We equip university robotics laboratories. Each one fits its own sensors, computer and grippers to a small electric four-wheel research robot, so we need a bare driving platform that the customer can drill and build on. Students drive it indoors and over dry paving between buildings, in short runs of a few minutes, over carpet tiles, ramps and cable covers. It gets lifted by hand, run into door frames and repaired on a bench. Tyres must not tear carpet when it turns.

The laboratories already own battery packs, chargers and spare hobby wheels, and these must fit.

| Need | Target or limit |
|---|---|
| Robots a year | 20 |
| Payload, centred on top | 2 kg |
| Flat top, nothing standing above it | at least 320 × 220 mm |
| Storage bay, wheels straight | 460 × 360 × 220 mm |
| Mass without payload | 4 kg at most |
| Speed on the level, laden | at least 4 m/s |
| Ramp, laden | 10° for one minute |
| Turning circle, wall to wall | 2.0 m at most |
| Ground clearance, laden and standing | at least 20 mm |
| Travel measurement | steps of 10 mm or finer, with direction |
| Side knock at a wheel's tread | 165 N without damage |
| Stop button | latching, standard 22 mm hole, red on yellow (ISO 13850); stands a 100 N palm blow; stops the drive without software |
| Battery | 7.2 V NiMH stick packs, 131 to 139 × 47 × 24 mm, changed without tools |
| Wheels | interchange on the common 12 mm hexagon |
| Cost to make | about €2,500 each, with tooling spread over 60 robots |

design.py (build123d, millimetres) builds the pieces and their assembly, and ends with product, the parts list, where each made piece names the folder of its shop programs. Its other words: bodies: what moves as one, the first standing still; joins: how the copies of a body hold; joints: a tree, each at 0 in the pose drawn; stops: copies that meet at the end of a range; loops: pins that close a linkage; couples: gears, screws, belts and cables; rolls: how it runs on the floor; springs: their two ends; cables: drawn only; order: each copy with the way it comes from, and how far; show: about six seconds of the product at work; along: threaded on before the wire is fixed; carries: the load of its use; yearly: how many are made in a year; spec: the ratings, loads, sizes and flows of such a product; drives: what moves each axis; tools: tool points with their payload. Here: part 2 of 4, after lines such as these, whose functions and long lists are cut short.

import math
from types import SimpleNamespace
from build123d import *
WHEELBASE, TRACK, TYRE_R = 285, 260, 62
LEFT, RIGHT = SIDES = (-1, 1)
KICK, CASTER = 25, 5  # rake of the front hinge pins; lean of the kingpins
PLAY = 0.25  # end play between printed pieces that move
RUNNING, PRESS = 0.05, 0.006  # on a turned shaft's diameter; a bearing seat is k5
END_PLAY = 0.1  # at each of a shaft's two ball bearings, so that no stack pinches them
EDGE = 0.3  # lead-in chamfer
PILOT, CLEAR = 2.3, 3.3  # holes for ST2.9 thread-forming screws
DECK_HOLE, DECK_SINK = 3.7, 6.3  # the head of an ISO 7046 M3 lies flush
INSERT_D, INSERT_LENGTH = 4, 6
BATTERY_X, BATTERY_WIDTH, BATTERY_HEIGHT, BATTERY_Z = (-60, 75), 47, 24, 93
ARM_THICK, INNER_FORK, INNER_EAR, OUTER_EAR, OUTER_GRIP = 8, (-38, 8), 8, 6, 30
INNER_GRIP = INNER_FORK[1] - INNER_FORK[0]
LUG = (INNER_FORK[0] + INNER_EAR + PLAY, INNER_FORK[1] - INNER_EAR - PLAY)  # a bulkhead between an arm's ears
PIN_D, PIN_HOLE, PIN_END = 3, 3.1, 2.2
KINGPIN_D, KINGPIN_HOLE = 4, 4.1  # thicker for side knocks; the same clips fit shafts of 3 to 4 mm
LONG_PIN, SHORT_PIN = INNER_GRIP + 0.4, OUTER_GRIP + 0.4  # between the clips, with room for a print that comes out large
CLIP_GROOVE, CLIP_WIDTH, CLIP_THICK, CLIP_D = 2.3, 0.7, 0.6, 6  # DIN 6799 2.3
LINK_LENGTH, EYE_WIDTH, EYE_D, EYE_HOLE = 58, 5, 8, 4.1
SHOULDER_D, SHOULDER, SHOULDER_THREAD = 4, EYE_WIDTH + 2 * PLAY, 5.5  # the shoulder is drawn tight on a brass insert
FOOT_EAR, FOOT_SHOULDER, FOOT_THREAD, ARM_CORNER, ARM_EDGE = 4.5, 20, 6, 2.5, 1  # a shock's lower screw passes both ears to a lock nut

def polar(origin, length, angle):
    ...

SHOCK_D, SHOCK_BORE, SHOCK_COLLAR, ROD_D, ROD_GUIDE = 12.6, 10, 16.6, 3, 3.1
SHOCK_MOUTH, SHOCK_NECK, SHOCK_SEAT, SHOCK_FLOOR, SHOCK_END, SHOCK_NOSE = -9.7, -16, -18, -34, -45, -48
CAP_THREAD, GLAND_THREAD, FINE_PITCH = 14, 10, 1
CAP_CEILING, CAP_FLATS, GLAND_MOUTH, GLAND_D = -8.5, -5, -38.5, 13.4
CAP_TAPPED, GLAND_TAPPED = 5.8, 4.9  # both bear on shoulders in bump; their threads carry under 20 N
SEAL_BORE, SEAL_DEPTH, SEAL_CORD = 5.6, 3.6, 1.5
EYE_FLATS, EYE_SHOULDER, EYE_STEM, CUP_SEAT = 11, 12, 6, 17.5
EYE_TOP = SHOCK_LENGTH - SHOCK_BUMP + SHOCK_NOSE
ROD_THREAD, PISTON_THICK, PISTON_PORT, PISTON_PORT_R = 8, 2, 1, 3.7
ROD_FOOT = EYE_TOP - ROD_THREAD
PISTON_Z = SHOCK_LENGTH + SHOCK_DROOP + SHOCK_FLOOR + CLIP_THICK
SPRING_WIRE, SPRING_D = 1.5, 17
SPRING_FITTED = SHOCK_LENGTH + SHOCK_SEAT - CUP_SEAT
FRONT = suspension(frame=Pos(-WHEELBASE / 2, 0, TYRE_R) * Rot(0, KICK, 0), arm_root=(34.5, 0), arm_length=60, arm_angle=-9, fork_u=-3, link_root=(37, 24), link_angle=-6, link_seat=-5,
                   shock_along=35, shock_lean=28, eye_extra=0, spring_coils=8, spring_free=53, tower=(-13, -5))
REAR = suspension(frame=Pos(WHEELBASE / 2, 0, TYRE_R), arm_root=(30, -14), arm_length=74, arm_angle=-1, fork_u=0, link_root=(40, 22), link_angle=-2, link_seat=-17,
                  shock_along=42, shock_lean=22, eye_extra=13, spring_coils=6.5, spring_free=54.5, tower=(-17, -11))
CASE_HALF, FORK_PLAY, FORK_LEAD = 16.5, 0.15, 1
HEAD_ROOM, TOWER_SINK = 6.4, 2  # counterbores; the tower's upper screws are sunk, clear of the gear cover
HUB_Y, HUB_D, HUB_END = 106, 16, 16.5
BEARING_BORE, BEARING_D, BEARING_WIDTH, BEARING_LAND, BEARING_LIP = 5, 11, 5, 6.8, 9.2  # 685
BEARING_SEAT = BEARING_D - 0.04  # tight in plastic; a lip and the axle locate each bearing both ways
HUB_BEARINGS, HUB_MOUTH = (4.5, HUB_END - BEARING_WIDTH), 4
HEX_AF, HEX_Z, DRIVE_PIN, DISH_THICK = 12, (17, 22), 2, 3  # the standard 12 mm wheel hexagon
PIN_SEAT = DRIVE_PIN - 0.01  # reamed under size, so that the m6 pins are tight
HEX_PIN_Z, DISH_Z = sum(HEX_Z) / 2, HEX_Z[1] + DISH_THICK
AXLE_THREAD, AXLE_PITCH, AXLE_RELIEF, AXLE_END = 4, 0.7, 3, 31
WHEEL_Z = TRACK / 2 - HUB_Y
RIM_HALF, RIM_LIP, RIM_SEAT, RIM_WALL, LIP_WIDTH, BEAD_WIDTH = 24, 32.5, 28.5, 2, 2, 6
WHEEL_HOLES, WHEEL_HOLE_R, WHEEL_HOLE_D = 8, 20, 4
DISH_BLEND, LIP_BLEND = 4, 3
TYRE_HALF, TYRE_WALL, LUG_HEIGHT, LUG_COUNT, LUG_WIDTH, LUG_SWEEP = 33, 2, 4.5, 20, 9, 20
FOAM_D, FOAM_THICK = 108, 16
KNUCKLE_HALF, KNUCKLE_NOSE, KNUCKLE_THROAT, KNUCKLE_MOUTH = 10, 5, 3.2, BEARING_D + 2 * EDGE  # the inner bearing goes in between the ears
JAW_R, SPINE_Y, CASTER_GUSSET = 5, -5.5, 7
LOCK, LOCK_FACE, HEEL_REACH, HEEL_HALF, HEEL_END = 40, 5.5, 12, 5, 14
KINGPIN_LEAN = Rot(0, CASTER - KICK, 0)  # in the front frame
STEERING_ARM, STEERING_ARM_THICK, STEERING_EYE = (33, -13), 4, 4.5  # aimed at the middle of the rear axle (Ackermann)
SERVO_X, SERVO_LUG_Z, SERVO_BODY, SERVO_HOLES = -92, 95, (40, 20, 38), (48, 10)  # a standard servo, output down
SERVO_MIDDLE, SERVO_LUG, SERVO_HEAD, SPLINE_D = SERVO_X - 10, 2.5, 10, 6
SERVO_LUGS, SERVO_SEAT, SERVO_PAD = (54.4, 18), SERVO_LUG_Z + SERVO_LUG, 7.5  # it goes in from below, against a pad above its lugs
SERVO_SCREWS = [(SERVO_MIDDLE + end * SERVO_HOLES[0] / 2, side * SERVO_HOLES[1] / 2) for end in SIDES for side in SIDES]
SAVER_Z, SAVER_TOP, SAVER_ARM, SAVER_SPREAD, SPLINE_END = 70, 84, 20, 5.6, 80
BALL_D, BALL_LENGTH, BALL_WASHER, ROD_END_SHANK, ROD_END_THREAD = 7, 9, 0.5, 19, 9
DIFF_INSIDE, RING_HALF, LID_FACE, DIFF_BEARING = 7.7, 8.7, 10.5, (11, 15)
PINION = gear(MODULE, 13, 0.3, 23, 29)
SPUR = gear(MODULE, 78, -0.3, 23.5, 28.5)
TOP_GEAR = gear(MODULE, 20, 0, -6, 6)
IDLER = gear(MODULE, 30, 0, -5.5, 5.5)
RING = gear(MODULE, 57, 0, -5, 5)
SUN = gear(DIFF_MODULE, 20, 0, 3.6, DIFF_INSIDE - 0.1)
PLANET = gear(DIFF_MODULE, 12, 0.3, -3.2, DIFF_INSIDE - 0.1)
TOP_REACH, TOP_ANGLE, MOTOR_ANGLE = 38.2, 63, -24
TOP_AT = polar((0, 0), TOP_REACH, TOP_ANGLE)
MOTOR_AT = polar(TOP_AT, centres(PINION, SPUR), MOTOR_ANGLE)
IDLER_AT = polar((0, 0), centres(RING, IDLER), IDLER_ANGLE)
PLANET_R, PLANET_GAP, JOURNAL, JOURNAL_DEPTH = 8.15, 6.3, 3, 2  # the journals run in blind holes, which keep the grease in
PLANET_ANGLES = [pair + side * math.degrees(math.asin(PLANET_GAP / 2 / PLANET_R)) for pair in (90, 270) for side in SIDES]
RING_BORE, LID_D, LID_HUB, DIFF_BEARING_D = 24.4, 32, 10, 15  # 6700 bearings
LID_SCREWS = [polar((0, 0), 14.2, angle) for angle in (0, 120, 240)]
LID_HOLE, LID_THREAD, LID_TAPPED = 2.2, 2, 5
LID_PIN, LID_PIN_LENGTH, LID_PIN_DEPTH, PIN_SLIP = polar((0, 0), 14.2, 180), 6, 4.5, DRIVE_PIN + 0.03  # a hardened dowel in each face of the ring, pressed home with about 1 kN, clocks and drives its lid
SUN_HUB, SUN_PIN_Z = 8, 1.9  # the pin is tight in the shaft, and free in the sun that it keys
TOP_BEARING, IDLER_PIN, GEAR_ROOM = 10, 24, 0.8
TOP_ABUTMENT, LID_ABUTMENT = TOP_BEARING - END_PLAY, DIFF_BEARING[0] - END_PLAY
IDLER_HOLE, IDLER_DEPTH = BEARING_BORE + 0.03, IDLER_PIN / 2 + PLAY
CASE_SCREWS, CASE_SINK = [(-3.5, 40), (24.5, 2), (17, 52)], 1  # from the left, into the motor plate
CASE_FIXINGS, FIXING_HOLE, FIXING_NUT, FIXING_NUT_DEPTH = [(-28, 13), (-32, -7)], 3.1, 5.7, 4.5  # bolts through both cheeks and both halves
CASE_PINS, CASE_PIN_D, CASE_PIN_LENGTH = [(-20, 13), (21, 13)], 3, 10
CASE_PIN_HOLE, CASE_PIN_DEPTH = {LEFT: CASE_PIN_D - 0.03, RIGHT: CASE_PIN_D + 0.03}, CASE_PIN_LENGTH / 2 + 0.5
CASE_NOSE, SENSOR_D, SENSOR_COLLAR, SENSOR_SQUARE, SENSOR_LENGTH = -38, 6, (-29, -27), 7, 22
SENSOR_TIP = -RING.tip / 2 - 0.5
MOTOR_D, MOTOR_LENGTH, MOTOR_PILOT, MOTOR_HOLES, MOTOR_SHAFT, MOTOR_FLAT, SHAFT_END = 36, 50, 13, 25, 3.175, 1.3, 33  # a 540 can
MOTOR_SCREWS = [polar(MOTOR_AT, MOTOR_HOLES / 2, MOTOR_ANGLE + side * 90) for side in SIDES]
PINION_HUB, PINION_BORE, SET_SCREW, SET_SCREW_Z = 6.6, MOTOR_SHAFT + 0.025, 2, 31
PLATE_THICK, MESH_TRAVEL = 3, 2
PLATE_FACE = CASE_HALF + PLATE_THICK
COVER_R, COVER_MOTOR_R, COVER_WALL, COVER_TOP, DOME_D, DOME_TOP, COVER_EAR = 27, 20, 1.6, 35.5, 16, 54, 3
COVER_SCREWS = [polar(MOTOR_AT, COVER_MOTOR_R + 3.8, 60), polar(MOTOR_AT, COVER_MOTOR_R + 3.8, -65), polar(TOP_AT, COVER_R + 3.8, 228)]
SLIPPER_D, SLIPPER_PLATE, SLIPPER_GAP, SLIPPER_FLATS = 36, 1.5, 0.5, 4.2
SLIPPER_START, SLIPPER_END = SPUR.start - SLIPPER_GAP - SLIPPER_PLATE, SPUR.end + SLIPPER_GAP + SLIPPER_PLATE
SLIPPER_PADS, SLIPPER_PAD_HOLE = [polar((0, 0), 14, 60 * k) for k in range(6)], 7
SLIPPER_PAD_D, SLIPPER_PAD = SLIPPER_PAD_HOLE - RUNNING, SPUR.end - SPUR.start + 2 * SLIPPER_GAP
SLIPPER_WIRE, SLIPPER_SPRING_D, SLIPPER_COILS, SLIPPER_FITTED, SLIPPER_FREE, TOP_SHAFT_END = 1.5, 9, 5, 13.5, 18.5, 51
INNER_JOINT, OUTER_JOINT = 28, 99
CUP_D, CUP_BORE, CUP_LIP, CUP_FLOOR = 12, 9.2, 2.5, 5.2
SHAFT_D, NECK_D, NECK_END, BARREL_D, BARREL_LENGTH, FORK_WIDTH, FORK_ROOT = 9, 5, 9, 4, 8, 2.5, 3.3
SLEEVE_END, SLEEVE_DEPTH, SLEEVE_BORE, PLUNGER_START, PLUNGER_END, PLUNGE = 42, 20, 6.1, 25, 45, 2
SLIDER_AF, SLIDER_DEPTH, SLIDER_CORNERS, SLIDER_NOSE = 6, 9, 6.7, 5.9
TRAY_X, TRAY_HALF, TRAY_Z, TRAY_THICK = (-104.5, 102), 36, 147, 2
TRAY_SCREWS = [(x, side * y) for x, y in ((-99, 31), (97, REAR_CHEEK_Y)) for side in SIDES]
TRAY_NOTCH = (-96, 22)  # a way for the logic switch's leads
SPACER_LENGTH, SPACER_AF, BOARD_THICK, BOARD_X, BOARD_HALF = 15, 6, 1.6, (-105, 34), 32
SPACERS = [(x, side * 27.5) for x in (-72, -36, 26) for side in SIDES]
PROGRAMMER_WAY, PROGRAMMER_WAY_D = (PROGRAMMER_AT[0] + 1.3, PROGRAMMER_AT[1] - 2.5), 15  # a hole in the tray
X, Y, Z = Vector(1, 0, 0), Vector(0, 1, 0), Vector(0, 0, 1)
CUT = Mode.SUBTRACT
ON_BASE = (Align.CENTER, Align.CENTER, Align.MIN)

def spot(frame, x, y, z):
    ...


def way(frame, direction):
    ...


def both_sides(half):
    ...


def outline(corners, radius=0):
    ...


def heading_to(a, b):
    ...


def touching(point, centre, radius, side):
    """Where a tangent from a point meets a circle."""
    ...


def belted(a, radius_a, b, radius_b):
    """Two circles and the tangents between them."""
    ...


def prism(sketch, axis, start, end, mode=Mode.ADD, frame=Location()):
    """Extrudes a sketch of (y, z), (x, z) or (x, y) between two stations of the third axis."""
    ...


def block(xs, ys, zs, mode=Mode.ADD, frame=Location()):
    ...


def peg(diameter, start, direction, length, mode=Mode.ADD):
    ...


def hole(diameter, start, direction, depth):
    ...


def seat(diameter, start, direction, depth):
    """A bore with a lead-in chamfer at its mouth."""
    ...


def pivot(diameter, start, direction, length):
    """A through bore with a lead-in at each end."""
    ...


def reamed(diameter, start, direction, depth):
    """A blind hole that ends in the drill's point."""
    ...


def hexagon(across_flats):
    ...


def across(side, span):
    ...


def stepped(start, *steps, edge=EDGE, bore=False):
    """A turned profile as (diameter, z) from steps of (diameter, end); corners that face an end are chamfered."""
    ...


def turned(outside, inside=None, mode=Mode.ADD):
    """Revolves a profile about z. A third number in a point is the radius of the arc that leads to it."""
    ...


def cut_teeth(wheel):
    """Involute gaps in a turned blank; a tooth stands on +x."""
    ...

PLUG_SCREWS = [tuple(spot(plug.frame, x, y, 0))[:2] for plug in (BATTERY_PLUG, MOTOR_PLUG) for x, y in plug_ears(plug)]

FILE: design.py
def make_tray():
    with BuildPart() as tray:
        with BuildSketch():
            with Locations((sum(TRAY_X) / 2, 0)):
                RectangleRounded(TRAY_X[1] - TRAY_X[0], 2 * TRAY_HALF, 3)
            with Locations((TRAY_X[0], 0)):
                RectangleRounded(2 * (TRAY_NOTCH[0] - TRAY_X[0]), 2 * TRAY_NOTCH[1], 4, mode=CUT)
            with Locations(PROGRAMMER_WAY):
                Circle(PROGRAMMER_WAY_D / 2, mode=CUT)
            with Locations(*TRAY_SCREWS, *SPACERS, *PLUG_SCREWS):
                Circle(CLEAR / 2, mode=CUT)
        extrude(amount=TRAY_THICK)
    return tray.part


def make_control_board():
    with BuildPart() as board:
        with BuildSketch():
            with Locations((sum(BOARD_X) / 2, 0)):
                Rectangle(BOARD_X[1] - BOARD_X[0], 2 * BOARD_HALF)
            with Locations(*SPACERS):
                Circle(3.2 / 2, mode=CUT)
        extrude(amount=BOARD_THICK)
    return board.part


# ---- Suspension


def arm_plan(axle):
    """An arm's outline with its two forks, along y from its inner pin."""
    length, along, half = axle.arm_length, axle.shock_along, ARM_THICK / 2
    (inner_front, inner_back), (outer_front, outer_back), root = INNER_FORK, axle.fork, half + 2
    inner_gap, outer_gap = [(lug[0] - PLAY, lug[1] + PLAY) for lug in (LUG, axle.boss)]
    with BuildSketch() as plan:
        add(outline([(inner_front, -half), (inner_front, root), (axle.nose, along - 12), (axle.nose, along + 4), (outer_front, length - root), (outer_front, length + half),
                     (outer_gap[0], length + half), (outer_gap[0], length - root), (outer_gap[1], length - root), (outer_gap[1], length + half),
                     (outer_back, length + half), (outer_back, length - root), (inner_back, root), (inner_back, -half),
                     (inner_gap[1], -half), (inner_gap[1], root), (inner_gap[0], root), (inner_gap[0], -half)]))
        fillet(plan.vertices().filter_by_position(Axis.Y, 0, length), ARM_CORNER)
    return plan.sketch


def arm_windows(axle):
    """The slot for the shock's eye, a small window, and a large one, in which the lock nut of the shock's screw lies."""
    along, seat_u, end = axle.shock_along, axle.nose + FOOT_SHOULDER, axle.arm_length - 12
    slot = [(axle.shock_u + side * SHOULDER / 2, y) for side, y in ((-1, along - 11.5), (1, along - 11.5), (1, along + 6), (-1, along + 6))]
    return [slot, [(-30, 12), (-7, 12), (axle.nose + 5, along - 16)], [(2.5, 13), (axle.fork[1] - 7.5, end), (axle.boss[0] + 5, end), (seat_u, along + 7), (seat_u, along - 10)]]


def lower_arm(axle):
    """The same on both faces, so that it serves either side."""
    length, half = axle.arm_length, ARM_THICK / 2
    with BuildPart() as arm:
        prism(arm_plan(axle), "z", -half, half)
        fillet(arm.edges().filter_by(Plane.XY), ARM_EDGE)
        with BuildSketch(Plane.YZ):
            with Locations((length / 2, 0)):
                SlotCenterToCenter(length, ARM_THICK)
        extrude(amount=INNER_GRIP, both=True, mode=Mode.INTERSECT)
        for window in arm_windows(axle):
            prism(outline(window, ARM_CORNER), "z", -half, half, CUT)
        pivot(PIN_HOLE, (INNER_FORK[0], 0, 0), X, INNER_GRIP)
        pivot(PIN_HOLE, (axle.fork[0], length, 0), X, OUTER_GRIP)
        seat(EYE_HOLE, (axle.nose, axle.shock_along, 0), X, FOOT_SHOULDER)
    return arm.part


def make_front_arm():
    return lower_arm(FRONT)


def make_rear_arm():
    return lower_arm(REAR)


def make_camber_link():
    with BuildPart() as link:
        with BuildSketch(Plane.YZ):
            with Locations((LINK_LENGTH / 2, 0)):
                Rectangle(LINK_LENGTH, EYE_D - 1)
            with Locations((0, 0), (LINK_LENGTH, 0)):
                Circle(EYE_D / 2)
        extrude(amount=EYE_WIDTH / 2, both=True)
        for y in (0, LINK_LENGTH):
            pivot(EYE_HOLE, (-EYE_WIDTH / 2, y, 0), X, EYE_WIDTH)
    return link.part


def caster_block(side):
    """About the middle of its kingpin, in the axes of the front frame."""
    (pin_y, pin_w), (link_y, link_w) = [(y - HUB_Y, w) for y, w in (FRONT.arm_end, FRONT.link_end)]
    (front, back), lug_back, upright = FRONT.boss, FRONT.link_seat, KINGPIN_LEAN
    with BuildPart() as carrier:
        prism(outline([(front, pin_w - 3), (back, pin_w - 3), (back, pin_w + 3), (-1, 9), (lug_back, 13), (lug_back, link_w), (front, link_w)]), "y", pin_y, SPINE_Y)
        # The back joins both jaws over their whole height, and is the steering's lock stop
        root = LOCK_FACE - 2
        block((0.5 - JAW_R, root), (pin_y, SPINE_Y), (-OUTER_GRIP / 2, OUTER_GRIP / 2), frame=upright)
        prism(outline([(root, pin_y), (LOCK_FACE, pin_y), (LOCK_FACE, SPINE_Y - 2.5), (root, SPINE_Y)]), "z", -HEEL_HALF, OUTER_GRIP / 2, frame=upright)
        peg(ARM_THICK, (front, pin_y, pin_w), X, back - front)
        peg(EYE_D + 1, (front, link_y, link_w), X, lug_back - front)
        # A gusset on each side carries the link's boss through a side knock
        inner, outer = link_y - CASTER_GUSSET, SPINE_Y + 2
        gusset = [(pin_y - 1, pin_w), (inner, link_w - 6), (link_y - 4, link_w + 2), (link_y + 2, link_w + 4), (outer, link_w), (outer, KNUCKLE_HALF + 1), (SPINE_Y, KNUCKLE_HALF + 1), (SPINE_Y, pin_w)]
        prism(outline(gusset), "x", front, lug_back)
        for end in SIDES:
            prism(belted((0, 0), JAW_R, (0, SPINE_Y - 1), JAW_R - 0.5), "z", *across(end, (KNUCKLE_HALF + PLAY, OUTER_GRIP / 2)), frame=upright)
        block((back, back + 10), (pin_y - 6, pin_y + ARM_THICK / 2 + 0.6), (pin_w - 12, pin_w + 6), CUT)
        hole(EYE_D + 1.2, (lug_back, link_y, link_w), X, 10)
        pivot(PIN_HOLE, (front, pin_y, pin_w), X, back - front)
        pivot(KINGPIN_HOLE, spot(upright, 0, 0, -OUTER_GRIP / 2), way(upright, Z), OUTER_GRIP)
        hole(INSERT_D, (lug_back, link_y, link_w), -X, lug_back - front)
        if side == LEFT:
            mirror(about=Plane.XZ, mode=Mode.REPLACE)
    return carrier.part


def make_left_caster_block():
    return caster_block(LEFT)


def make_right_caster_block():
    return caster_block(RIGHT)


def hub_bores(direction, mouth):
    """Seats for the two wheel bearings, with a lip between them."""
    inner, outer = HUB_BEARINGS
    hole(BEARING_LIP, direction * mouth, direction, HUB_END - mouth)
    seat(BEARING_SEAT, direction * mouth, direction, inner + BEARING_WIDTH - mouth)
    seat(BEARING_SEAT, direction * HUB_END, -direction, HUB_END - outer)


def knuckle_plan():
    """Seen along the kingpin, as (x, z): hub, steering arm, heel, throat and nose."""
    half, throat_off = HUB_D / 2, LOCK_FACE - KNUCKLE_THROAT
    throat = polar(polar((0, 0), throat_off, LOCK), math.sqrt((KNUCKLE_NOSE + KNUCKLE_THROAT) ** 2 - throat_off**2), LOCK - 90)
    heel = polar(polar((0, 0), LOCK_FACE, LOCK), HEEL_REACH, LOCK - 90)
    nose = [touching((-half, 0), (0, 0), KNUCKLE_NOSE, RIGHT), (0, -KNUCKLE_NOSE), polar((0, 0), KNUCKLE_NOSE, heading_to((0, 0), throat))]
    tip = [touching((half, HUB_END), STEERING_ARM, STEERING_EYE, LEFT), polar(STEERING_ARM, STEERING_EYE, -LOCK), touching(heel, STEERING_ARM, STEERING_EYE, RIGHT)]
    with BuildSketch() as plan:
        with BuildLine():
            Polyline(nose[0], (-half, 0), (-half, HUB_END), (half, HUB_END), tip[0])
            ThreePointArc(*tip)
            Polyline(tip[-1], heel, polar(throat, KNUCKLE_THROAT, LOCK))
            ThreePointArc(polar(throat, KNUCKLE_THROAT, LOCK), polar(throat, KNUCKLE_THROAT, 90), nose[-1])
            ThreePointArc(*nose)
        make_face()
    return plan.sketch


KNUCKLE_STEPS = [(HUB_D / 2, HEEL_HALF), (HEEL_END, STEERING_ARM_THICK / 2)]  # from this x on, half its height


def make_knuckle():
    with BuildPart() as knuckle:
        prism(knuckle_plan(), "y", -KNUCKLE_HALF, KNUCKLE_HALF)
        for x, half in KNUCKLE_STEPS:
            for side in SIDES:
                block((x, 2 * STEERING_ARM[0]), across(side, (half, KNUCKLE_HALF)), (-2 * HUB_END, HUB_END), CUT)
        hole(KNUCKLE_MOUTH, Z * HUB_MOUTH, -Z, HUB_MOUTH + KNUCKLE_NOSE)
        hub_bores(Z, HUB_MOUTH)
        pivot(KINGPIN_HOLE, (0, -KNUCKLE_HALF, 0), Y, 2 * KNUCKLE_HALF)
        hole(PIN_HOLE, (STEERING_ARM[0], -STEERING_ARM_THICK / 2, STEERING_ARM[1]), Y, STEERING_ARM_THICK)
    return knuckle.part


def make_rear_carrier():
    """The axle lies along y; it serves either side"""
    (pin_y, pin_w), (link_y, link_w) = [(y - HUB_Y, w) for y, w in (REAR.arm_end, REAR.link_end)]
    mouth, lug, shoulder, (front, back) = HUB_MOUTH, -REAR.link_u - SHOULDER / 2, HUB_END - 3, REAR.boss
    with BuildPart() as carrier:
        peg(HUB_D, (0, mouth, 0), Y, HUB_END - mouth)
        peg(ARM_THICK, (front, pin_y, pin_w), X, back - front)
        peg(EYE_D + 1, (-lug, link_y, link_w), X, 2 * lug)
        # One deep web joins hub and bosses, since a side knock pulls across its layers
        inside = [(link_y - 1, link_w - 4), (-1, 12), (mouth, 7), (mouth, -7), (pin_y, pin_w + 6), (pin_y - 3, pin_w + 2)]
        outside = [(pin_y - 3, pin_w - 2), (pin_y, pin_w - 5.5), (mouth, pin_w - 5.5), (shoulder, -11), (shoulder, 11), (0, link_w + 4), (link_y, link_w + 4)]
        prism(outline([*inside, *outside]), "x", -lug, lug)
        prism(outline(both_sides([(back, pin_w - 6), (back, HUB_D / 2), (lug, link_w - 6), (lug, link_w + 6)])), "y", link_y - EYE_D, HUB_END, Mode.INTERSECT)
        hub_bores(Y, mouth)
        pivot(PIN_HOLE, (front, pin_y, pin_w), X, back - front)
        hole(INSERT_D, (-lug, link_y, link_w), X, 2 * lug)
    return carrier.part


def pin_profile(grip, d=PIN_D):
    end = grip / 2 + PIN_END
    return stepped(-end, (d, -grip / 2 - CLIP_WIDTH), (CLIP_GROOVE, -grip / 2), (d, grip / 2), (CLIP_GROOVE, grip / 2 + CLIP_WIDTH), (d, end))


def make_long_pin():
    with BuildPart() as pin:
        turned(pin_profile(LONG_PIN))
    return pin.part


def make_short_pin():
    with BuildPart() as pin:
        turned(pin_profile(SHORT_PIN))
    return pin.part


def make_kingpin():
    with BuildPart() as pin:
        turned(pin_profile(SHORT_PIN, KINGPIN_D))
    return pin.part


CAP_THREAD_SPAN, GLAND_THREAD_SPAN = (SHOCK_NECK + 1.5, SHOCK_MOUTH - 0.8), (SHOCK_END + 1.7, GLAND_MOUTH - 0.3)
SHOCK_BODY_OUTSIDE = stepped(SHOCK_END, (GLAND_THREAD - 1.3, GLAND_THREAD_SPAN[0]), (GLAND_THREAD, GLAND_THREAD_SPAN[1]), (GLAND_THREAD - 1.4, GLAND_THREAD_SPAN[1] + 1.5),
                             (SHOCK_D, SHOCK_SEAT - 2), (SPRING_D - 2 * SPRING_WIRE - 0.2, SHOCK_SEAT), (SHOCK_COLLAR, SHOCK_NECK), (CAP_THREAD - 1.4, CAP_THREAD_SPAN[0]),
                             (CAP_THREAD, CAP_THREAD_SPAN[1]), (CAP_THREAD - 1.3, SHOCK_MOUTH))
SHOCK_BODY_INSIDE = stepped(SHOCK_END, (SEAL_BORE, SHOCK_END + SEAL_DEPTH), (ROD_GUIDE, SHOCK_FLOOR), (SHOCK_BORE, SHOCK_MOUTH), edge=0.2, bore=True)
CAP_OUTSIDE = [(SHOCK_COLLAR - 2 * EDGE, SHOCK_NECK), (SHOCK_COLLAR, SHOCK_NECK + EDGE), (SHOCK_COLLAR, CAP_CEILING + 1), (EYE_D + 3, CAP_FLATS), (EYE_D, CAP_FLATS), (EYE_D, 0), (0, EYE_D / 2, EYE_D / 2)]
CAP_INSIDE = stepped(SHOCK_NECK, (CAP_THREAD, SHOCK_NECK + CAP_TAPPED), (CAP_THREAD - FINE_PITCH, CAP_CEILING), (0, EYE_D / 2), edge=0, bore=True)
GLAND_OUTSIDE = stepped(SHOCK_NOSE, (GLAND_D, GLAND_MOUTH), edge=0.6)
GLAND_INSIDE = stepped(SHOCK_NOSE, (ROD_GUIDE, SHOCK_END), (GLAND_THREAD - FINE_PITCH, GLAND_MOUTH - GLAND_TAPPED), (GLAND_THREAD, GLAND_MOUTH), edge=0, bore=True)
ROD_GROOVES = (PISTON_Z - CLIP_THICK, PISTON_Z + PISTON_THICK)
ROD_OUTSIDE = stepped(ROD_FOOT, (ROD_D, ROD_GROOVES[0]), (CLIP_GROOVE, ROD_GROOVES[0] + CLIP_WIDTH), (ROD_D, ROD_GROOVES[1] - 0.1), (CLIP_GROOVE, ROD_GROOVES[1] + CLIP_THICK), (ROD_D, ROD_GROOVES[1] + 1.8), edge=0.4)
PISTON_OUTSIDE = stepped(0, (SHOCK_BORE - 0.1, PISTON_THICK), edge=0.2)
CUP_OUTSIDE = [(EYE_D + 1, EYE_SHOULDER), (SPRING_D, CUP_SEAT - 1), (SPRING_D, CUP_SEAT), (SPRING_D - 2 * SPRING_WIRE - 0.2, CUP_SEAT), (SPRING_D - 2 * SPRING_WIRE - 0.2, EYE_TOP - 1), (SPRING_D - 2 * SPRING_WIRE - 1.2, EYE_TOP - 0.5)]
CUP_HOLE, PISTON_HOLE, EYE_DRILLED = EYE_STEM + 0.1, ROD_D + 0.1, ROD_THREAD + 2


def make_shock_body():
    with BuildPart() as body:
        turned(SHOCK_BODY_OUTSIDE, SHOCK_BODY_INSIDE)
    return body.part


def flatted_eye(tip, root):
    """Two flats on a round end, and the hole for a shoulder screw."""
    for side in SIDES:
        block(across(side, (EYE_WIDTH / 2, EYE_D)), (-EYE_D, EYE_D), (tip, root), CUT)
    hole(EYE_HOLE, (-EYE_D, 0, 0), X, 2 * EYE_D)


def make_shock_cap():
    with BuildPart() as cap:
        turned(CAP_OUTSIDE, CAP_INSIDE[:-1])
        flatted_eye(EYE_D, CAP_FLATS)
    return cap.part


def make_shock_gland():
    with BuildPart() as gland:
        turned(GLAND_OUTSIDE, GLAND_INSIDE)
    return gland.part


def make_shock_rod():
    with BuildPart() as rod:
        turned(ROD_OUTSIDE)
    return rod.part


def make_piston():
    with BuildPart() as piston:
        turned(PISTON_OUTSIDE)
        Hole(PISTON_HOLE / 2)
        with PolarLocations(PISTON_PORT_R, 2):
            Hole(PISTON_PORT / 2)
    return piston.part


def make_spring_cup():
    with BuildPart() as cup:
        turned(CUP_OUTSIDE)
        hole(CUP_HOLE, (0, 0, EYE_SHOULDER), Z, EYE_TOP)
    return cup.part


def eye_profile(extra):
    return [(0, -EYE_D / 2), (EYE_D, 0, EYE_D / 2), *stepped(0, (EYE_D, EYE_SHOULDER + extra), (EYE_STEM, EYE_TOP + extra))[2:]]


def shock_eye(extra):
    with BuildPart() as eye:
        turned(eye_profile(extra))
        flatted_eye(-EYE_D, EYE_FLATS)
        hole(ROD_D, (0, 0, EYE_TOP + extra), -Z, ROD_THREAD + 1)
        hole(ROD_D - 0.5, (0, 0, EYE_TOP + extra), -Z, EYE_DRILLED)
    return eye.part


def make_front_shock_eye():
    return shock_eye(FRONT.eye_extra)


def make_rear_shock_eye():
    return shock_eye(REAR.eye_extra)


def tube(outside, bore, length):
    with BuildPart() as ring:
        Cylinder(outside / 2, length, align=ON_BASE)
        Hole(bore / 2)
    return ring.part


def make_front_shock_spring():
    return tube(SPRING_D, SPRING_D - 2 * SPRING_WIRE, SPRING_FITTED)


def make_rear_shock_spring():
    return tube(SPRING_D, SPRING_D - 2 * SPRING_WIRE, SPRING_FITTED)


# ---- Wheels

CROWN = [(TYRE_R - LUG_HEIGHT, 0), (55.5, 21), (51.6, 29.3), (44, TYRE_HALF), (37.5, 30.5), (RIM_LIP + 0.3, RIM_HALF)]  # (r, z) of the carcass
TREAD = [(TYRE_R, 0), (60, 22), (56.3, 30), (48, TYRE_HALF + 0.4)]  # (r, z) of the lugs' tops
LINING = [(TYRE_R - LUG_HEIGHT - TYRE_WALL, 0), (53.5, 20.8), (50.2, 27.9), (44, TYRE_HALF - TYRE_WALL), (38.7, 28.9), (34.6, 23)]
GLUE_GROOVE = [(31.6, 0), (31.2, 4.5), (30.2, 4.5), (29.8, 0)]  # (r, depth) in each bead


def arcs(points):
    """A half section and its mirror image: a slope from the crown, then arcs through every three points."""
    for side in SIDES:
        half = [(r, side * z) for r, z in points]
        Line(*half[:2])
        for k in range(1, len(half) - 1, 2):
            ThreePointArc(*half[k:k + 3])


def tyre_hollow():
    """The room inside a tyre, as far as its axis"""
    bead_in = RIM_HALF - LIP_WIDTH - BEAD_WIDTH
    with BuildPart() as hollow:
        with BuildSketch(Plane.XZ):
            with BuildLine():
                arcs(LINING)
                for side in SIDES:
                    Polyline(*[(r, side * z) for r, z in (LINING[-1], (RIM_LIP, bead_in), (0, bead_in), (0, 0))])
            make_face()
        revolve(axis=Axis.Z)
    return hollow.part


def make_tyre():
    bead_out, shoulder, hollow = RIM_HALF - LIP_WIDTH, TREAD[1][1] + 5, tyre_hollow()
    front = [(-LUG_SWEEP, 0.3), (-LUG_WIDTH / 2, shoulder), (-LUG_WIDTH / 2, TYRE_HALF + 1)]
    chevron = [*front, *[(y + LUG_WIDTH, z) for y, z in reversed(front)]]
    bars = []
    for k in range(2 * LUG_COUNT):  # left and right bars in turn
        with BuildPart() as bar:
            with BuildSketch(Plane.XZ.rotated((0, 0, 180 * k / LUG_COUNT - 30))):
                with BuildLine():
                    arcs(TREAD)
                    Line(TREAD[-1], (TREAD[-1][0], -TREAD[-1][1]))
                make_face()
            revolve(axis=Axis.Z, revolution_arc=45)
            prism(outline([(y, z * SIDES[k % 2]) for y, z in chevron]), "x", RIM_LIP, TYRE_R + 1, Mode.INTERSECT, Rot(0, 0, 180 * k / LUG_COUNT))
        bars.append(bar.part)
    with BuildPart() as tyre:
        with BuildSketch(Plane.XZ):
            with BuildLine():
                arcs(CROWN)
                for side in SIDES:
                    Polyline(*[(r, side * z) for r, z in (CROWN[-1], (CROWN[-1][0], bead_out), *[(r, bead_out - depth) for r, depth in GLUE_GROOVE], (RIM_SEAT, bead_out), (RIM_SEAT, 0))])
            make_face()
            with Locations((TYRE_R - LUG_HEIGHT, 0)):
                Rectangle(2 * (LUG_HEIGHT - 1), 2.4)  # rib where the chevrons meet
        revolve(axis=Axis.Z)
        add(bars)
        add(hollow, mode=CUT)
    return tyre.part


def make_tyre_insert():
    return tube(FOAM_D, 2 * RIM_SEAT, FOAM_THICK)


RIM_BORE, BEAD_Z, DISH_FACE, DISH_BACK = 2 * (RIM_SEAT - RIM_WALL), RIM_HALF - LIP_WIDTH, DISH_Z - WHEEL_Z, HEX_Z[0] - WHEEL_Z
WHEEL_OUTSIDE = stepped(-RIM_HALF, (2 * RIM_LIP, -BEAD_Z), (2 * RIM_SEAT, BEAD_Z), (2 * RIM_LIP, RIM_HALF), edge=0.5)
WHEEL_DISH = [(0, DISH_FACE), (RIM_BORE - 2 * DISH_BLEND, DISH_FACE), (RIM_BORE, DISH_FACE + DISH_BLEND, DISH_BLEND), (RIM_BORE, RIM_HALF - LIP_BLEND), (RIM_BORE + 2 * LIP_BLEND, RIM_HALF, -LIP_BLEND)]
WHEEL_HOLLOW = [(RIM_BORE + 2 * LIP_BLEND, -RIM_HALF), (RIM_BORE, LIP_BLEND - RIM_HALF, -LIP_BLEND), (RIM_BORE, DISH_BACK - 2), (RIM_BORE - 4, DISH_BACK, 2), (0, DISH_BACK)]
WHEEL_BORE, SOCKET_AF, SOCKET_CORNER, SOCKET_LEAD, VENT_D, VENT_Z = AXLE_THREAD + 0.2, HEX_AF + 0.2, 1.5, 0.5, 2, -12


def make_wheel():
    """About the middle of its rim; the dish is open toward +z."""
    with BuildPart() as wheel:
        turned(WHEEL_OUTSIDE)
        for hollow in (WHEEL_DISH, WHEEL_HOLLOW):
            turned(hollow, mode=CUT)
        with BuildSketch(mode=Mode.PRIVATE) as socket:  # takes the 12 mm wheel hexagon
            add(hexagon(SOCKET_AF))
            fillet(socket.vertices(), SOCKET_CORNER)
        prism(socket.sketch, "z", DISH_BACK, HEX_Z[1] - WHEEL_Z, CUT)
        chamfer(wheel.faces().filter_by(Plane.XY).filter_by_position(Axis.Z, DISH_BACK - 0.01, DISH_BACK + 0.01)[0].inner_wires()[0].edges(), SOCKET_LEAD)
        Hole(WHEEL_BORE / 2)
        with PolarLocations(WHEEL_HOLE_R, WHEEL_HOLES):
            Hole(WHEEL_HOLE_D / 2)
        hole(VENT_D, (0, RIM_SEAT, VENT_Z), -Y, RIM_WALL + 1)  # vents the tyre
    return wheel.part


AXLE_NECK = (HEX_Z[1] - 0.3, HEX_Z[1] + 1.2)
AXLE_STEPS = [(BEARING_LAND, HUB_BEARINGS[0]), (BEARING_BORE, AXLE_NECK[0]), (AXLE_RELIEF, AXLE_NECK[1]), (AXLE_THREAD, AXLE_END)]
AXLE_JOINT = OUTER_JOINT - HUB_Y
FRONT_AXLE_OUTSIDE = stepped(HUB_BEARINGS[0] - 1.5, *AXLE_STEPS, edge=0.5)  # its head stays clear of the kingpin
REAR_AXLE_OUTSIDE = stepped(AXLE_JOINT - CUP_LIP, (CUP_D, HUB_BEARINGS[0] - 1.5), *AXLE_STEPS, edge=0.5)
REAR_AXLE_INSIDE = stepped(AXLE_JOINT - CUP_LIP, (CUP_BORE, AXLE_JOINT + CUP_FLOOR), (0, AXLE_END), bore=True)
HEX_BOSS = HUB_END + 2 * END_PLAY


def cross_hole(diameter, z, direction=X):
    hole(diameter, Z * z - direction * CUP_D, direction, 2 * CUP_D)


def cup_pin_hole(z):
    """The tight hole for a joint's pin, with a lead-in."""
    seat(PIN_SEAT, (-CUP_D / 2, 0, z), X, CUP_D)


def make_front_axle():
    with BuildPart() as axle:
        turned(FRONT_AXLE_OUTSIDE)
        cross_hole(PIN_SEAT, HEX_PIN_Z)
    return axle.part


def make_rear_axle():
    with BuildPart() as axle:
        turned(REAR_AXLE_OUTSIDE, REAR_AXLE_INSIDE)
        cross_hole(PIN_SEAT, HEX_PIN_Z)
        cup_pin_hole(AXLE_JOINT)
    return axle.part


HEX_BORE, HEX_CORNERS = BEARING_BORE + 0.1, 13.5
HEX_OUTSIDE = [(BEARING_LAND, HEX_BOSS), (BEARING_LAND, HEX_Z[0]), *stepped(HEX_Z[0], (HEX_CORNERS, HEX_Z[1]))]  # its boss bears on the inner ring only


def make_wheel_hex():
    with BuildPart() as hub:
        turned(HEX_OUTSIDE)
        prism(hexagon(HEX_AF), "z", HEX_BOSS, HEX_Z[1], Mode.INTERSECT)
        hole(HEX_BORE, (0, 0, HEX_BOSS), Z, HEX_Z[1])
        cross_hole(DRIVE_PIN, HEX_PIN_Z, Y)
    return hub.part


# ---- Steering

KINGPINS = Pos(-WHEELBASE / 2, 0, TYRE_R) * Rot(0, CASTER, 0)
BALL_TOP = BALL_LENGTH / 2 + BALL_WASHER

BALL_DROP = STEERING_ARM_THICK / 2 + BALL_TOP


def inner_ball(side):
    return Pos(SERVO_X - SAVER_ARM, side * SAVER_SPREAD, SAVER_Z - BALL_TOP)


def outer_ball(side):
    return KINGPINS * Pos(STEERING_ARM[0], side * (HUB_Y + STEERING_ARM[1]), -BALL_DROP)


BALL_CENTRES = (outer_ball(RIGHT).position - inner_ball(RIGHT).position).length
# Toe is set with one rod end off its screw, half a turn at a time, and held by the jam nuts
TIE_ROD_LENGTH = round(BALL_CENTRES - 2 * (ROD_END_SHANK - ROD_END_THREAD + 1))
TIE_ROD_THREAD = ROD_END_THREAD + 2
TIE_ROD_OUTSIDE = stepped(-TIE_ROD_LENGTH / 2, (PIN_D, TIE_ROD_LENGTH / 2), edge=0.4)


def make_tie_rod():
    with BuildPart() as rod:
        turned(TIE_ROD_OUTSIDE)
    return rod.part


# ---- Gearbox: its shafts lie along z, which is the robot's y


def gearbox_half(side):
    out, face = Y * side, side * CASE_HALF
    with BuildPart() as case:
        with BuildSketch(mode=Mode.PRIVATE) as shell:
            add(outline([(CASE_NOSE, -9), (-14, -15), (19, -9), (30, -1), (30, 42), (21, 57), (13, 57), (-8.5, 44), (-8.5, 22), (-30, 19), (CASE_NOSE, 6)], 3))
            Circle(RING.tip / 2 + GEAR_ROOM + 3)
            with Locations(MOTOR_AT):
                Circle(MOTOR_D / 2 + 0.3, mode=CUT)
        prism(shell.sketch, "y", 0, face)
        # Differential: room for the ring gear and the heads of the lid screws, bearing seat, way out for the cup
        hole(RING.tip + 2 * GEAR_ROOM, (0, 0, 0), out, DIFF_BEARING[0])
        with BuildSketch(mode=Mode.PRIVATE) as heads:
            Circle(LID_D / 2 + GEAR_ROOM)
            Circle(11.6, mode=CUT)
        prism(heads.sketch, "y", side * DIFF_BEARING[0], side * (LID_FACE + 2.7), CUT)
        seat(DIFF_BEARING_D, out * DIFF_BEARING[0], out, DIFF_BEARING[1] - DIFF_BEARING[0])
        hole(CUP_D + 1.4, (0, 0, 0), out, CASE_HALF)
        # Idler
        idler, top = Vector(IDLER_AT[0], 0, IDLER_AT[1]), Vector(TOP_AT[0], 0, TOP_AT[1])
        hole(IDLER.tip + 2 * GEAR_ROOM, idler, out, IDLER.end + 1.2)
        peg(BEARING_LAND, idler + out * (IDLER.end + 0.1), out, 1.1)
        reamed(IDLER_HOLE, idler, out, IDLER_DEPTH)
        # Top shaft
        hole(TOP_GEAR.tip + 2 * GEAR_ROOM, top, out, TOP_BEARING)
        seat(BEARING_D, top + out * TOP_BEARING, out, BEARING_WIDTH)
        hole(BEARING_LIP, top, out, CASE_HALF)
        # Odometer, shut in and clocked by its square collar
        hole(SENSOR_D + 0.1, (CASE_NOSE, 0, 0), X, -CASE_NOSE)
        square = (-SENSOR_SQUARE / 2 - 0.1, SENSOR_SQUARE / 2 + 0.1)
        block((SENSOR_COLLAR[0] - 0.05, SENSOR_COLLAR[1] + 0.05), square, square, CUT)
        for u, w in CASE_PINS:
            reamed(CASE_PIN_HOLE[side], (u, 0, w), out, CASE_PIN_DEPTH)
        for u, w in CASE_FIXINGS:
            hole(FIXING_HOLE, (u, 0, w), out, CASE_HALF)
        for u, w in CASE_SCREWS:
            hole(CLEAR, (u, 0, w), out, CASE_HALF)
            if side == LEFT:
                hole(HEAD_ROOM, (u, face, w), -out, CASE_SINK)
        if side == RIGHT:  # room for the tip of a cover screw
            hole(CLEAR + 0.3, (COVER_SCREWS[2][0], face, COVER_SCREWS[2][1]), -out, 1.5)
    return case.part


def make_left_gearbox_half():
    return gearbox_half(LEFT)


def make_right_gearbox_half():
    return gearbox_half(RIGHT)


def cover_plan(inset=0):
    return belted(TOP_AT, COVER_R - inset, MOTOR_AT, COVER_MOTOR_R - inset)


def eared_plan(ears, radius):
    with BuildSketch() as plan:
        add(cover_plan())
        for ear in ears:
            root = min((TOP_AT, MOTOR_AT), key=lambda centre: math.dist(centre, ear))
            add(belted(ear, radius, [(3 * a + b) / 4 for a, b in zip(ear, root)], radius + 1))
    return plan.sketch


PLATE_THREAD = 3


def make_motor_plate():
    """In (u, w). The motor's slots let it slide to set the mesh."""
    with BuildPart() as plate:
        with BuildSketch():
            add(eared_plan([*COVER_SCREWS, CASE_SCREWS[1]], 4.2))
            with Locations(TOP_AT):
                Circle(BEARING_LIP / 2, mode=CUT)
            with Locations(MOTOR_AT):
                SlotCenterToCenter(MESH_TRAVEL, MOTOR_PILOT + 0.2, rotation=MOTOR_ANGLE, mode=CUT)
            with Locations(*MOTOR_SCREWS):
                SlotCenterToCenter(MESH_TRAVEL, CLEAR, rotation=MOTOR_ANGLE, mode=CUT)
            with Locations(*CASE_SCREWS, *COVER_SCREWS):
                Circle(PLATE_THREAD / 2, mode=CUT)
        extrude(amount=PLATE_THICK)
    return plate.part


def make_gear_cover():
    with BuildPart() as cover:
        prism(cover_plan(), "y", PLATE_FACE, COVER_TOP)
        fillet(cover.faces().sort_by(Axis.Y)[-1].edges(), 2)
        prism(eared_plan(COVER_SCREWS, 3.6), "y", PLATE_FACE, PLATE_FACE + COVER_EAR)
        peg(DOME_D, (TOP_AT[0], COVER_TOP, TOP_AT[1]), Y, DOME_TOP - COVER_TOP)
        fillet(cover.faces().sort_by(Axis.Y)[-1].edges(), 2)
        prism(cover_plan(COVER_WALL), "y", PLATE_FACE, COVER_TOP - COVER_WALL, CUT)
        hole(DOME_D - 2 * COVER_WALL, (TOP_AT[0], PLATE_FACE, TOP_AT[1]), Y, DOME_TOP - COVER_WALL - PLATE_FACE)
        for u, w in COVER_SCREWS:
            hole(CLEAR, (u, PLATE_FACE, w), Y, COVER_EAR)
    return cover.part


PINION_OUTSIDE = stepped(PINION.start, (PINION.tip, PINION.end), (PINION_HUB, SHAFT_END), edge=0.2)
SPUR_OUTSIDE = stepped(SPUR.start, (SPUR.tip, SPUR.end), edge=0.2)
SPUR_INSIDE = stepped(SPUR.start, (BEARING_SEAT, SPUR.end), bore=True)  # it runs on a bearing while it slips
SLIPPER_PAD_OUTSIDE = stepped(0, (SLIPPER_PAD_D, SLIPPER_PAD), edge=0.2)
TOP_SHAFT_SHOULDER = SLIPPER_END + 1.5
TOP_SHAFT_OUTSIDE = stepped(-TOP_BEARING - BEARING_WIDTH, (BEARING_BORE + PRESS, -TOP_ABUTMENT), (BEARING_LAND, TOP_GEAR.start), (TOP_GEAR.tip, TOP_GEAR.end), (BEARING_LAND, TOP_ABUTMENT),
                            (BEARING_BORE + PRESS, TOP_BEARING + BEARING_WIDTH), (BEARING_BORE - RUNNING, TOP_SHAFT_SHOULDER), (AXLE_RELIEF, TOP_SHAFT_SHOULDER + 1.5), (AXLE_THREAD, TOP_SHAFT_END), edge=0.4)
IDLER_OUTSIDE = stepped(IDLER.start, (IDLER.tip, IDLER.end), edge=0.2)
IDLER_SEAT = BEARING_D - 0.01  # N7
IDLER_INSIDE = stepped(IDLER.start, (IDLER_SEAT, IDLER.start + BEARING_WIDTH), (BEARING_LIP, IDLER.end - BEARING_WIDTH), (IDLER_SEAT, IDLER.end), bore=True)
RING_OUTSIDE = stepped(-RING_HALF, (LID_D, RING.start), (RING.tip, RING.end), (LID_D, RING_HALF), edge=0.2)
RING_INSIDE = stepped(-RING_HALF, (RING_BORE, RING_HALF), edge=0.2, bore=True)
OUTPUT_SEAL = (6.7, 1.4)  # room for an O-ring 5 x 1
LID_OUTSIDE = stepped(DIFF_INSIDE, (RING_BORE - 0.04, RING_HALF), (LID_D, LID_FACE), (LID_HUB + 1.4, LID_ABUTMENT), (LID_HUB + PRESS, DIFF_BEARING[1]), edge=0.2)
LID_INSIDE = stepped(DIFF_INSIDE, (BEARING_BORE, DIFF_BEARING[1] - OUTPUT_SEAL[1]), (OUTPUT_SEAL[0], DIFF_BEARING[1]), edge=0, bore=True)
SUN_OUTSIDE = stepped(0.1, (SUN_HUB, SUN.start), (SUN.tip, SUN.end), edge=0.2)
PLANET_HALF = DIFF_INSIDE + JOURNAL_DEPTH - 0.2
PLANET_OUTSIDE = stepped(-PLANET_HALF, (JOURNAL - RUNNING, -PLANET.end), (4.4, PLANET.start), (PLANET.tip, PLANET.end), (JOURNAL - RUNNING, PLANET_HALF), edge=0.2)
OUTPUT_OUTSIDE = stepped(0.1, (BEARING_BORE - RUNNING, DIFF_BEARING[1] + 0.1), (SHAFT_D, INNER_JOINT - CUP_FLOOR - 3), (CUP_D, INNER_JOINT + CUP_LIP))
OUTPUT_INSIDE = stepped(0.1, (0, INNER_JOINT - CUP_FLOOR), (CUP_BORE, INNER_JOINT + CUP_LIP), bore=True)


def make_pinion():
    with BuildPart() as pinion:
        turned(PINION_OUTSIDE)
        cut_teeth(PINION)
        hole(PINION_BORE, (0, 0, 0), Z, SHAFT_END)
        hole(SET_SCREW, (0, 0, SET_SCREW_Z), X, PINION_HUB)
    return pinion.part


def make_spur():
    with BuildPart() as spur:
        turned(SPUR_OUTSIDE, SPUR_INSIDE)
        for x, y in SLIPPER_PADS:
            hole(SLIPPER_PAD_HOLE, (x, y, 0), Z, SPUR.end)
        cut_teeth(SPUR)
    return spur.part


def make_top_shaft():
    with BuildPart() as shaft:
        turned(TOP_SHAFT_OUTSIDE)
        cut_teeth(TOP_GEAR)
        for side in SIDES:
            block((-BEARING_BORE, BEARING_BORE), across(side, (SLIPPER_FLATS / 2, BEARING_BORE)), (SLIPPER_START, TOP_SHAFT_SHOULDER), CUT)
    return shaft.part


def make_slipper_plate():
    with BuildPart() as plate:
        with BuildSketch(mode=Mode.PRIVATE) as double_d:
            Circle(BEARING_BORE / 2 + 0.05)
            Rectangle(SLIPPER_D, SLIPPER_FLATS + 0.1, mode=Mode.INTERSECT)
        with BuildSketch():
            Circle(SLIPPER_D / 2)
            add(double_d.sketch, mode=CUT)
        extrude(amount=SLIPPER_PLATE)
    return plate.part


def make_slipper_pad():
    with BuildPart() as pad:
        turned(SLIPPER_PAD_OUTSIDE)
    return pad.part


def make_slipper_spring():
    return tube(SLIPPER_SPRING_D, SLIPPER_SPRING_D - 2 * SLIPPER_WIRE, SLIPPER_FITTED)


def make_idler():
    with BuildPart() as idler:
        turned(IDLER_OUTSIDE, IDLER_INSIDE)
        cut_teeth(IDLER)
    return idler.part


LID_DRILLED = LID_TAPPED + 1.2


def make_ring_gear():
    with BuildPart() as ring:
        turned(RING_OUTSIDE, RING_INSIDE)
        for end in SIDES:
            for x, y in LID_SCREWS:
                hole(LID_THREAD, (x, y, end * RING_HALF), Z * -end, LID_TAPPED)
                hole(LID_THREAD - 0.4, (x, y, end * RING_HALF), Z * -end, LID_DRILLED)
            reamed(PIN_SEAT, (*LID_PIN, end * RING_HALF), Z * -end, LID_PIN_DEPTH)
            seat(PIN_SEAT, (*LID_PIN, end * RING_HALF), Z * -end, LID_PIN_DEPTH)
        cut_teeth(RING)
    return ring.part


PLANET_HOLES = [polar((0, 0), PLANET_R, angle) for angle in PLANET_ANGLES]


def make_diff_lid():
    with BuildPart() as lid:
        turned(LID_OUTSIDE, LID_INSIDE)
        for x, y in PLANET_HOLES:
            seat(JOURNAL, (x, y, DIFF_INSIDE), Z, JOURNAL_DEPTH)
        seat(PIN_SLIP, (*LID_PIN, RING_HALF), Z, LID_FACE - RING_HALF)
        for x, y in LID_SCREWS:
            hole(LID_HOLE, (x, y, DIFF_INSIDE), Z, LID_FACE - DIFF_INSIDE)
    return lid.part


def make_sun_gear():
    with BuildPart() as sun:
        turned(SUN_OUTSIDE)
        cut_teeth(SUN)
        hole(BEARING_BORE, (0, 0, 0), Z, SUN.end)
        cross_hole(PIN_SLIP, SUN_PIN_Z)
    return sun.part


def make_planet_gear():
    with BuildPart() as planet:
        turned(PLANET_OUTSIDE)
        cut_teeth(PLANET)
    return planet.part


def make_output_cup():
    with BuildPart() as cup:
        turned(OUTPUT_OUTSIDE, OUTPUT_INSIDE)
        cross_hole(PIN_SEAT, SUN_PIN_Z)
        cup_pin_hole(INNER_JOINT)
    return cup.part


BALL_BACK = SHAFT_D * math.sqrt(0.5)  # the diameter at which a 45 degree cone leaves the ball for the neck
BALL_END = [(0, -SHAFT_D / 2), (SHAFT_D, 0, SHAFT_D / 2), (BALL_BACK, BALL_BACK / 2, SHAFT_D / 2), (NECK_D, BALL_BACK - NECK_D / 2), (NECK_D, NECK_END), (SHAFT_D, NECK_END + 3)]
SLEEVE_OUTSIDE = [*BALL_END, (SHAFT_D, SLEEVE_END - EDGE), (SHAFT_D - 2 * EDGE, SLEEVE_END)]
SLIDER_END = OUTER_JOINT - INNER_JOINT - SLEEVE_END + SLIDER_DEPTH - PLUNGE  # of the plunger's hexagon
PLUNGER_OUTSIDE = [*BALL_END, *stepped(NECK_END + 3, (SHAFT_D, PLUNGER_START), (SLIDER_CORNERS, SLIDER_END), (SLIDER_NOSE, PLUNGER_END))[2:]]
BARREL_OUTSIDE = stepped(-BARREL_LENGTH / 2, (BARREL_D - RUNNING, BARREL_LENGTH / 2))


def forked_ball():
    """A barrel turns in the ball, and the cup's pin swings in its fork."""
    cross_hole(BARREL_D, 0, Y)
    with BuildSketch(mode=Mode.PRIVATE) as fork:
        with Locations((0, FORK_ROOT - SHAFT_D)):
            SlotOverall(2 * SHAFT_D, FORK_WIDTH, rotation=90)
    prism(fork.sketch, "x", -SHAFT_D, SHAFT_D, CUT)


def make_shaft_sleeve():
    with BuildPart() as sleeve:
        turned(SLEEVE_OUTSIDE)
        forked_ball()
        seat(SLEEVE_BORE, (0, 0, SLEEVE_END), -Z, SLEEVE_DEPTH)
        prism(hexagon(SLIDER_AF), "z", SLEEVE_END - SLIDER_DEPTH, SLEEVE_END, CUT)
    return sleeve.part


def make_shaft_plunger():
    with BuildPart() as plunger:
        turned(PLUNGER_OUTSIDE)
        forked_ball()
        with BuildSketch(mode=Mode.PRIVATE) as flats:
            Circle(SHAFT_D)
            add(hexagon(SLIDER_AF - RUNNING), mode=CUT)
        prism(flats.sketch, "z", PLUNGER_START, PLUNGER_END, CUT)
    return plunger.part


def make_joint_barrel():
    with BuildPart() as barrel:
        turned(BARREL_OUTSIDE)
        cross_hole(PIN_SLIP, 0)
    return barrel.part


# ---- Bought parts


def screw(d, length, head_d, head_height, drive, domed=True, pointed=False, shoulder=0):
    """drive: a key's size across flats, or 0 for a cross recess."""
    tip = [(0.6, -length), (d, 0.8 * d - length)] if pointed else [(0.77 * d, -length), (d, 0.12 * d - length)]
    neck = [(d, -shoulder), (SHOULDER_D, -shoulder), (SHOULDER_D, 0)] if shoulder else [(d, 0)]
    crown = [(head_d, 0.2 * head_height if drive else 0.5 * head_height), (0.55 * head_d, head_height, 0.55 * head_d)] if domed else [(head_d, 0.9 * head_height), (0.92 * head_d, head_height)]
    with BuildPart() as part:
        turned([*tip, *neck, (head_d, 0), *crown])
        recess(drive, head_height, 0.6 * head_height)
    return part.part


def recess(drive, top, depth):
    if drive:
        prism(hexagon(drive), "z", top - depth, top, CUT)
    else:
        for turn in (0, 90):
            prism(outline([(-1.5, top), (1.5, top), (0.5, top - depth), (-0.5, top - depth)]), "y", -0.35, 0.35, CUT, Rot(0, 0, turn))


def tapping_screw(length):
    return screw(2.9, length, 5.5, 2.4, 0, pointed=True)


def button_screw(length):
    return screw(3, length, 5.7, 1.65, 2)


def shoulder_screw(shoulder, thread):
    return screw(3, shoulder + thread, 6.5, 2.2, 2, shoulder=shoulder)


def make_deck_screw():
    with BuildPart() as part:
        turned([(2.3, -8), (3, -7.6), (3, (3 - DECK_SINK) / 2), (5.5, (5.5 - DECK_SINK) / 2), (5.5, 0)])
        recess(0, 0, 1.2)
    return part.part


def make_set_screw():
    with BuildPart() as part:
        turned([(1.5, -3), (SET_SCREW, -2.75), (SET_SCREW, 0)])
        recess(0.9, 0, 1.2)
    return part.part


def nut(d, across_flats, height, collar=0):
    with BuildPart() as part:
        prism(hexagon(across_flats), "z", 0, height)
        if collar:
            turned([(0.95 * across_flats, height), (0.95 * across_flats, height + collar / 2), (0.8 * across_flats, height + collar)])
        Hole(d / 2)
    return part.part


def dowel(d, length):
    with BuildPart() as part:
        turned(stepped(0, (d, length), edge=d / 10))
    return part.part


def o_ring(bore, cord):
    with BuildPart() as part:
        Torus((bore + cord) / 2, cord / 2)
    return part.part


def make_clip():
    with BuildPart() as clip:
        with BuildSketch():
            Circle(CLIP_D / 2)
            Circle(CLIP_GROOVE / 2, mode=CUT)
            add(outline([(0, -0.97), (1, -0.97), (3, -1.5), (3, 1.5), (1, 0.97), (0, 0.97)]), mode=CUT)
        extrude(amount=CLIP_THICK)
    return clip.part


def make_insert():
    with BuildPart() as insert:
        peg(INSERT_D, (0, 0, 0), -Z, INSERT_LENGTH)
        Hole(1.5)
    return insert.part


def make_rod_end():
    """The shank lies along x."""
    with BuildPart() as end:
        Cylinder(5.25, 3.2)
        with Locations(Plane((4.5, 0, 0), z_dir=X)):
            Cone(1.5, 2.8, 4, align=ON_BASE)
        peg(5.6, (8.5, 0, 0), X, ROD_END_SHANK - 8.5)
        Sphere(BALL_D / 2 + 0.03, mode=CUT)
        hole(PIN_D, (ROD_END_SHANK, 0, 0), -X, ROD_END_THREAD + 0.5)
    return end.part


def make_rod_end_ball():
    with BuildPart() as ball:
        Sphere(BALL_D / 2)
        Cylinder(2.1, BALL_LENGTH)
        Hole(1.5)
    return ball.part


def make_servo():
    """About its output, with the lugs on z = 0."""
    (length, width, height), middle = SERVO_BODY, SERVO_MIDDLE - SERVO_X
    with BuildPart() as servo:
        block((middle - length / 2, middle + length / 2), (-width / 2, width / 2), (-SERVO_HEAD, height - SERVO_HEAD))
        fillet(servo.edges().filter_by(Axis.Z), 1.5)
        with BuildSketch(mode=Mode.PRIVATE) as seam:
            with Locations((middle, 0)):
                Rectangle(length + 1, width + 1)
                RectangleRounded(length - 0.6, width - 0.6, 1.2, mode=CUT)
        for z in (-2, height - SERVO_HEAD - 6):  # seams of the case's three parts
            prism(seam.sketch, "z", z, z + 0.4, CUT)
        with Locations((middle, 0, 0)):
            Box(*SERVO_LUGS, SERVO_LUG, align=ON_BASE)
        for x, y in SERVO_SCREWS:
            hole(CLEAR + 0.2, (x - SERVO_X, y, 0), Z, SERVO_LUG)
        hole(SPLINE_D + 0.1, (0, 0, -SERVO_HEAD), Z, 8.1)
    return servo.part


def make_servo_output():
    with BuildPart() as output:
        peg(SPLINE_D, (0, 0, 0), Z, SERVO_LUG_Z - SERVO_HEAD + 8 - SPLINE_END)
        hole(3, (0, 0, 0), Z, 7)
    return output.part


def make_servo_saver():
    top = SAVER_TOP - SAVER_Z
    with BuildPart() as saver:
        peg(16, (0, 0, 0), Z, top)
        peg(18, (0, 0, STEERING_ARM_THICK + 1), Z, 7)
        for side in SIDES:
            prism(belted((0, 0), 7, (-SAVER_ARM, side * SAVER_SPREAD), 4), "z", 0, STEERING_ARM_THICK)
        for side in SIDES:
            hole(PIN_HOLE, (-SAVER_ARM, side * SAVER_SPREAD, 0), Z, STEERING_ARM_THICK)
        hole(SPLINE_D, (0, 0, top), -Z, SAVER_TOP - SPLINE_END)
        hole(CLEAR, (0, 0, 0), Z, top)
        hole(7, (0, 0, 0), Z, SPLINE_END - SAVER_Z - 2)
    return saver.part


def make_motor():
    """The mounting face is on z = 0 and the shaft points to +z."""
    with BuildPart() as motor:
        turned([(12, -MOTOR_LENGTH - 4), (12, -MOTOR_LENGTH), (MOTOR_D - 2, -MOTOR_LENGTH), (MOTOR_D, 1 - MOTOR_LENGTH), (MOTOR_D, -1), (MOTOR_D - 2, 0), (MOTOR_PILOT, 0), (MOTOR_PILOT, 4)])
        for side in SIDES:
            hole(3, (0, side * MOTOR_HOLES / 2, 0), -Z, 5)
            block((-2.5, 2.5), across(side, (11, 12)), (-MOTOR_LENGTH - 6, -MOTOR_LENGTH))
            block(across(side, (MOTOR_D / 2 - 2, MOTOR_D)), (-6, 6), (-42, -37), CUT)
        hole(MOTOR_SHAFT + 0.05, (0, 0, 4), -Z, MOTOR_LENGTH + 0.1)
    return motor.part


def make_motor_shaft():
    end = SHAFT_END - CASE_HALF
    with BuildPart() as shaft:
        peg(MOTOR_SHAFT, (0, 0, 4 - MOTOR_LENGTH), Z, MOTOR_LENGTH - 4 + end)
        block((MOTOR_FLAT, MOTOR_SHAFT), (-MOTOR_SHAFT, MOTOR_SHAFT), (6, end), CUT)
    return shaft.part


def make_odometer():
    with BuildPart() as sensor:
        peg(SENSOR_D, (SENSOR_TIP, 0, 0), -X, SENSOR_LENGTH)
        square = (-SENSOR_SQUARE / 2, SENSOR_SQUARE / 2)
        block(SENSOR_COLLAR, square, square)
    return sensor.part


def make_battery():
    half = (BATTERY_X[1] - BATTERY_X[0]) / 2
    with BuildPart() as pack:
        with BuildSketch(Plane.YZ):
            SlotOverall(BATTERY_WIDTH, BATTERY_HEIGHT)
        extrude(amount=half, both=True)
        fillet(pack.edges().filter_by(Plane.YZ), 3)
        with BuildSketch(mode=Mode.PRIVATE) as seam:
            Circle(BATTERY_WIDTH)
            SlotOverall(BATTERY_WIDTH - 1, BATTERY_HEIGHT - 1, mode=CUT)
        for end in SIDES:  # seams of the end caps
            prism(seam.sketch, "x", *across(end, (half - 10, half - 9)), CUT)
    return pack.part
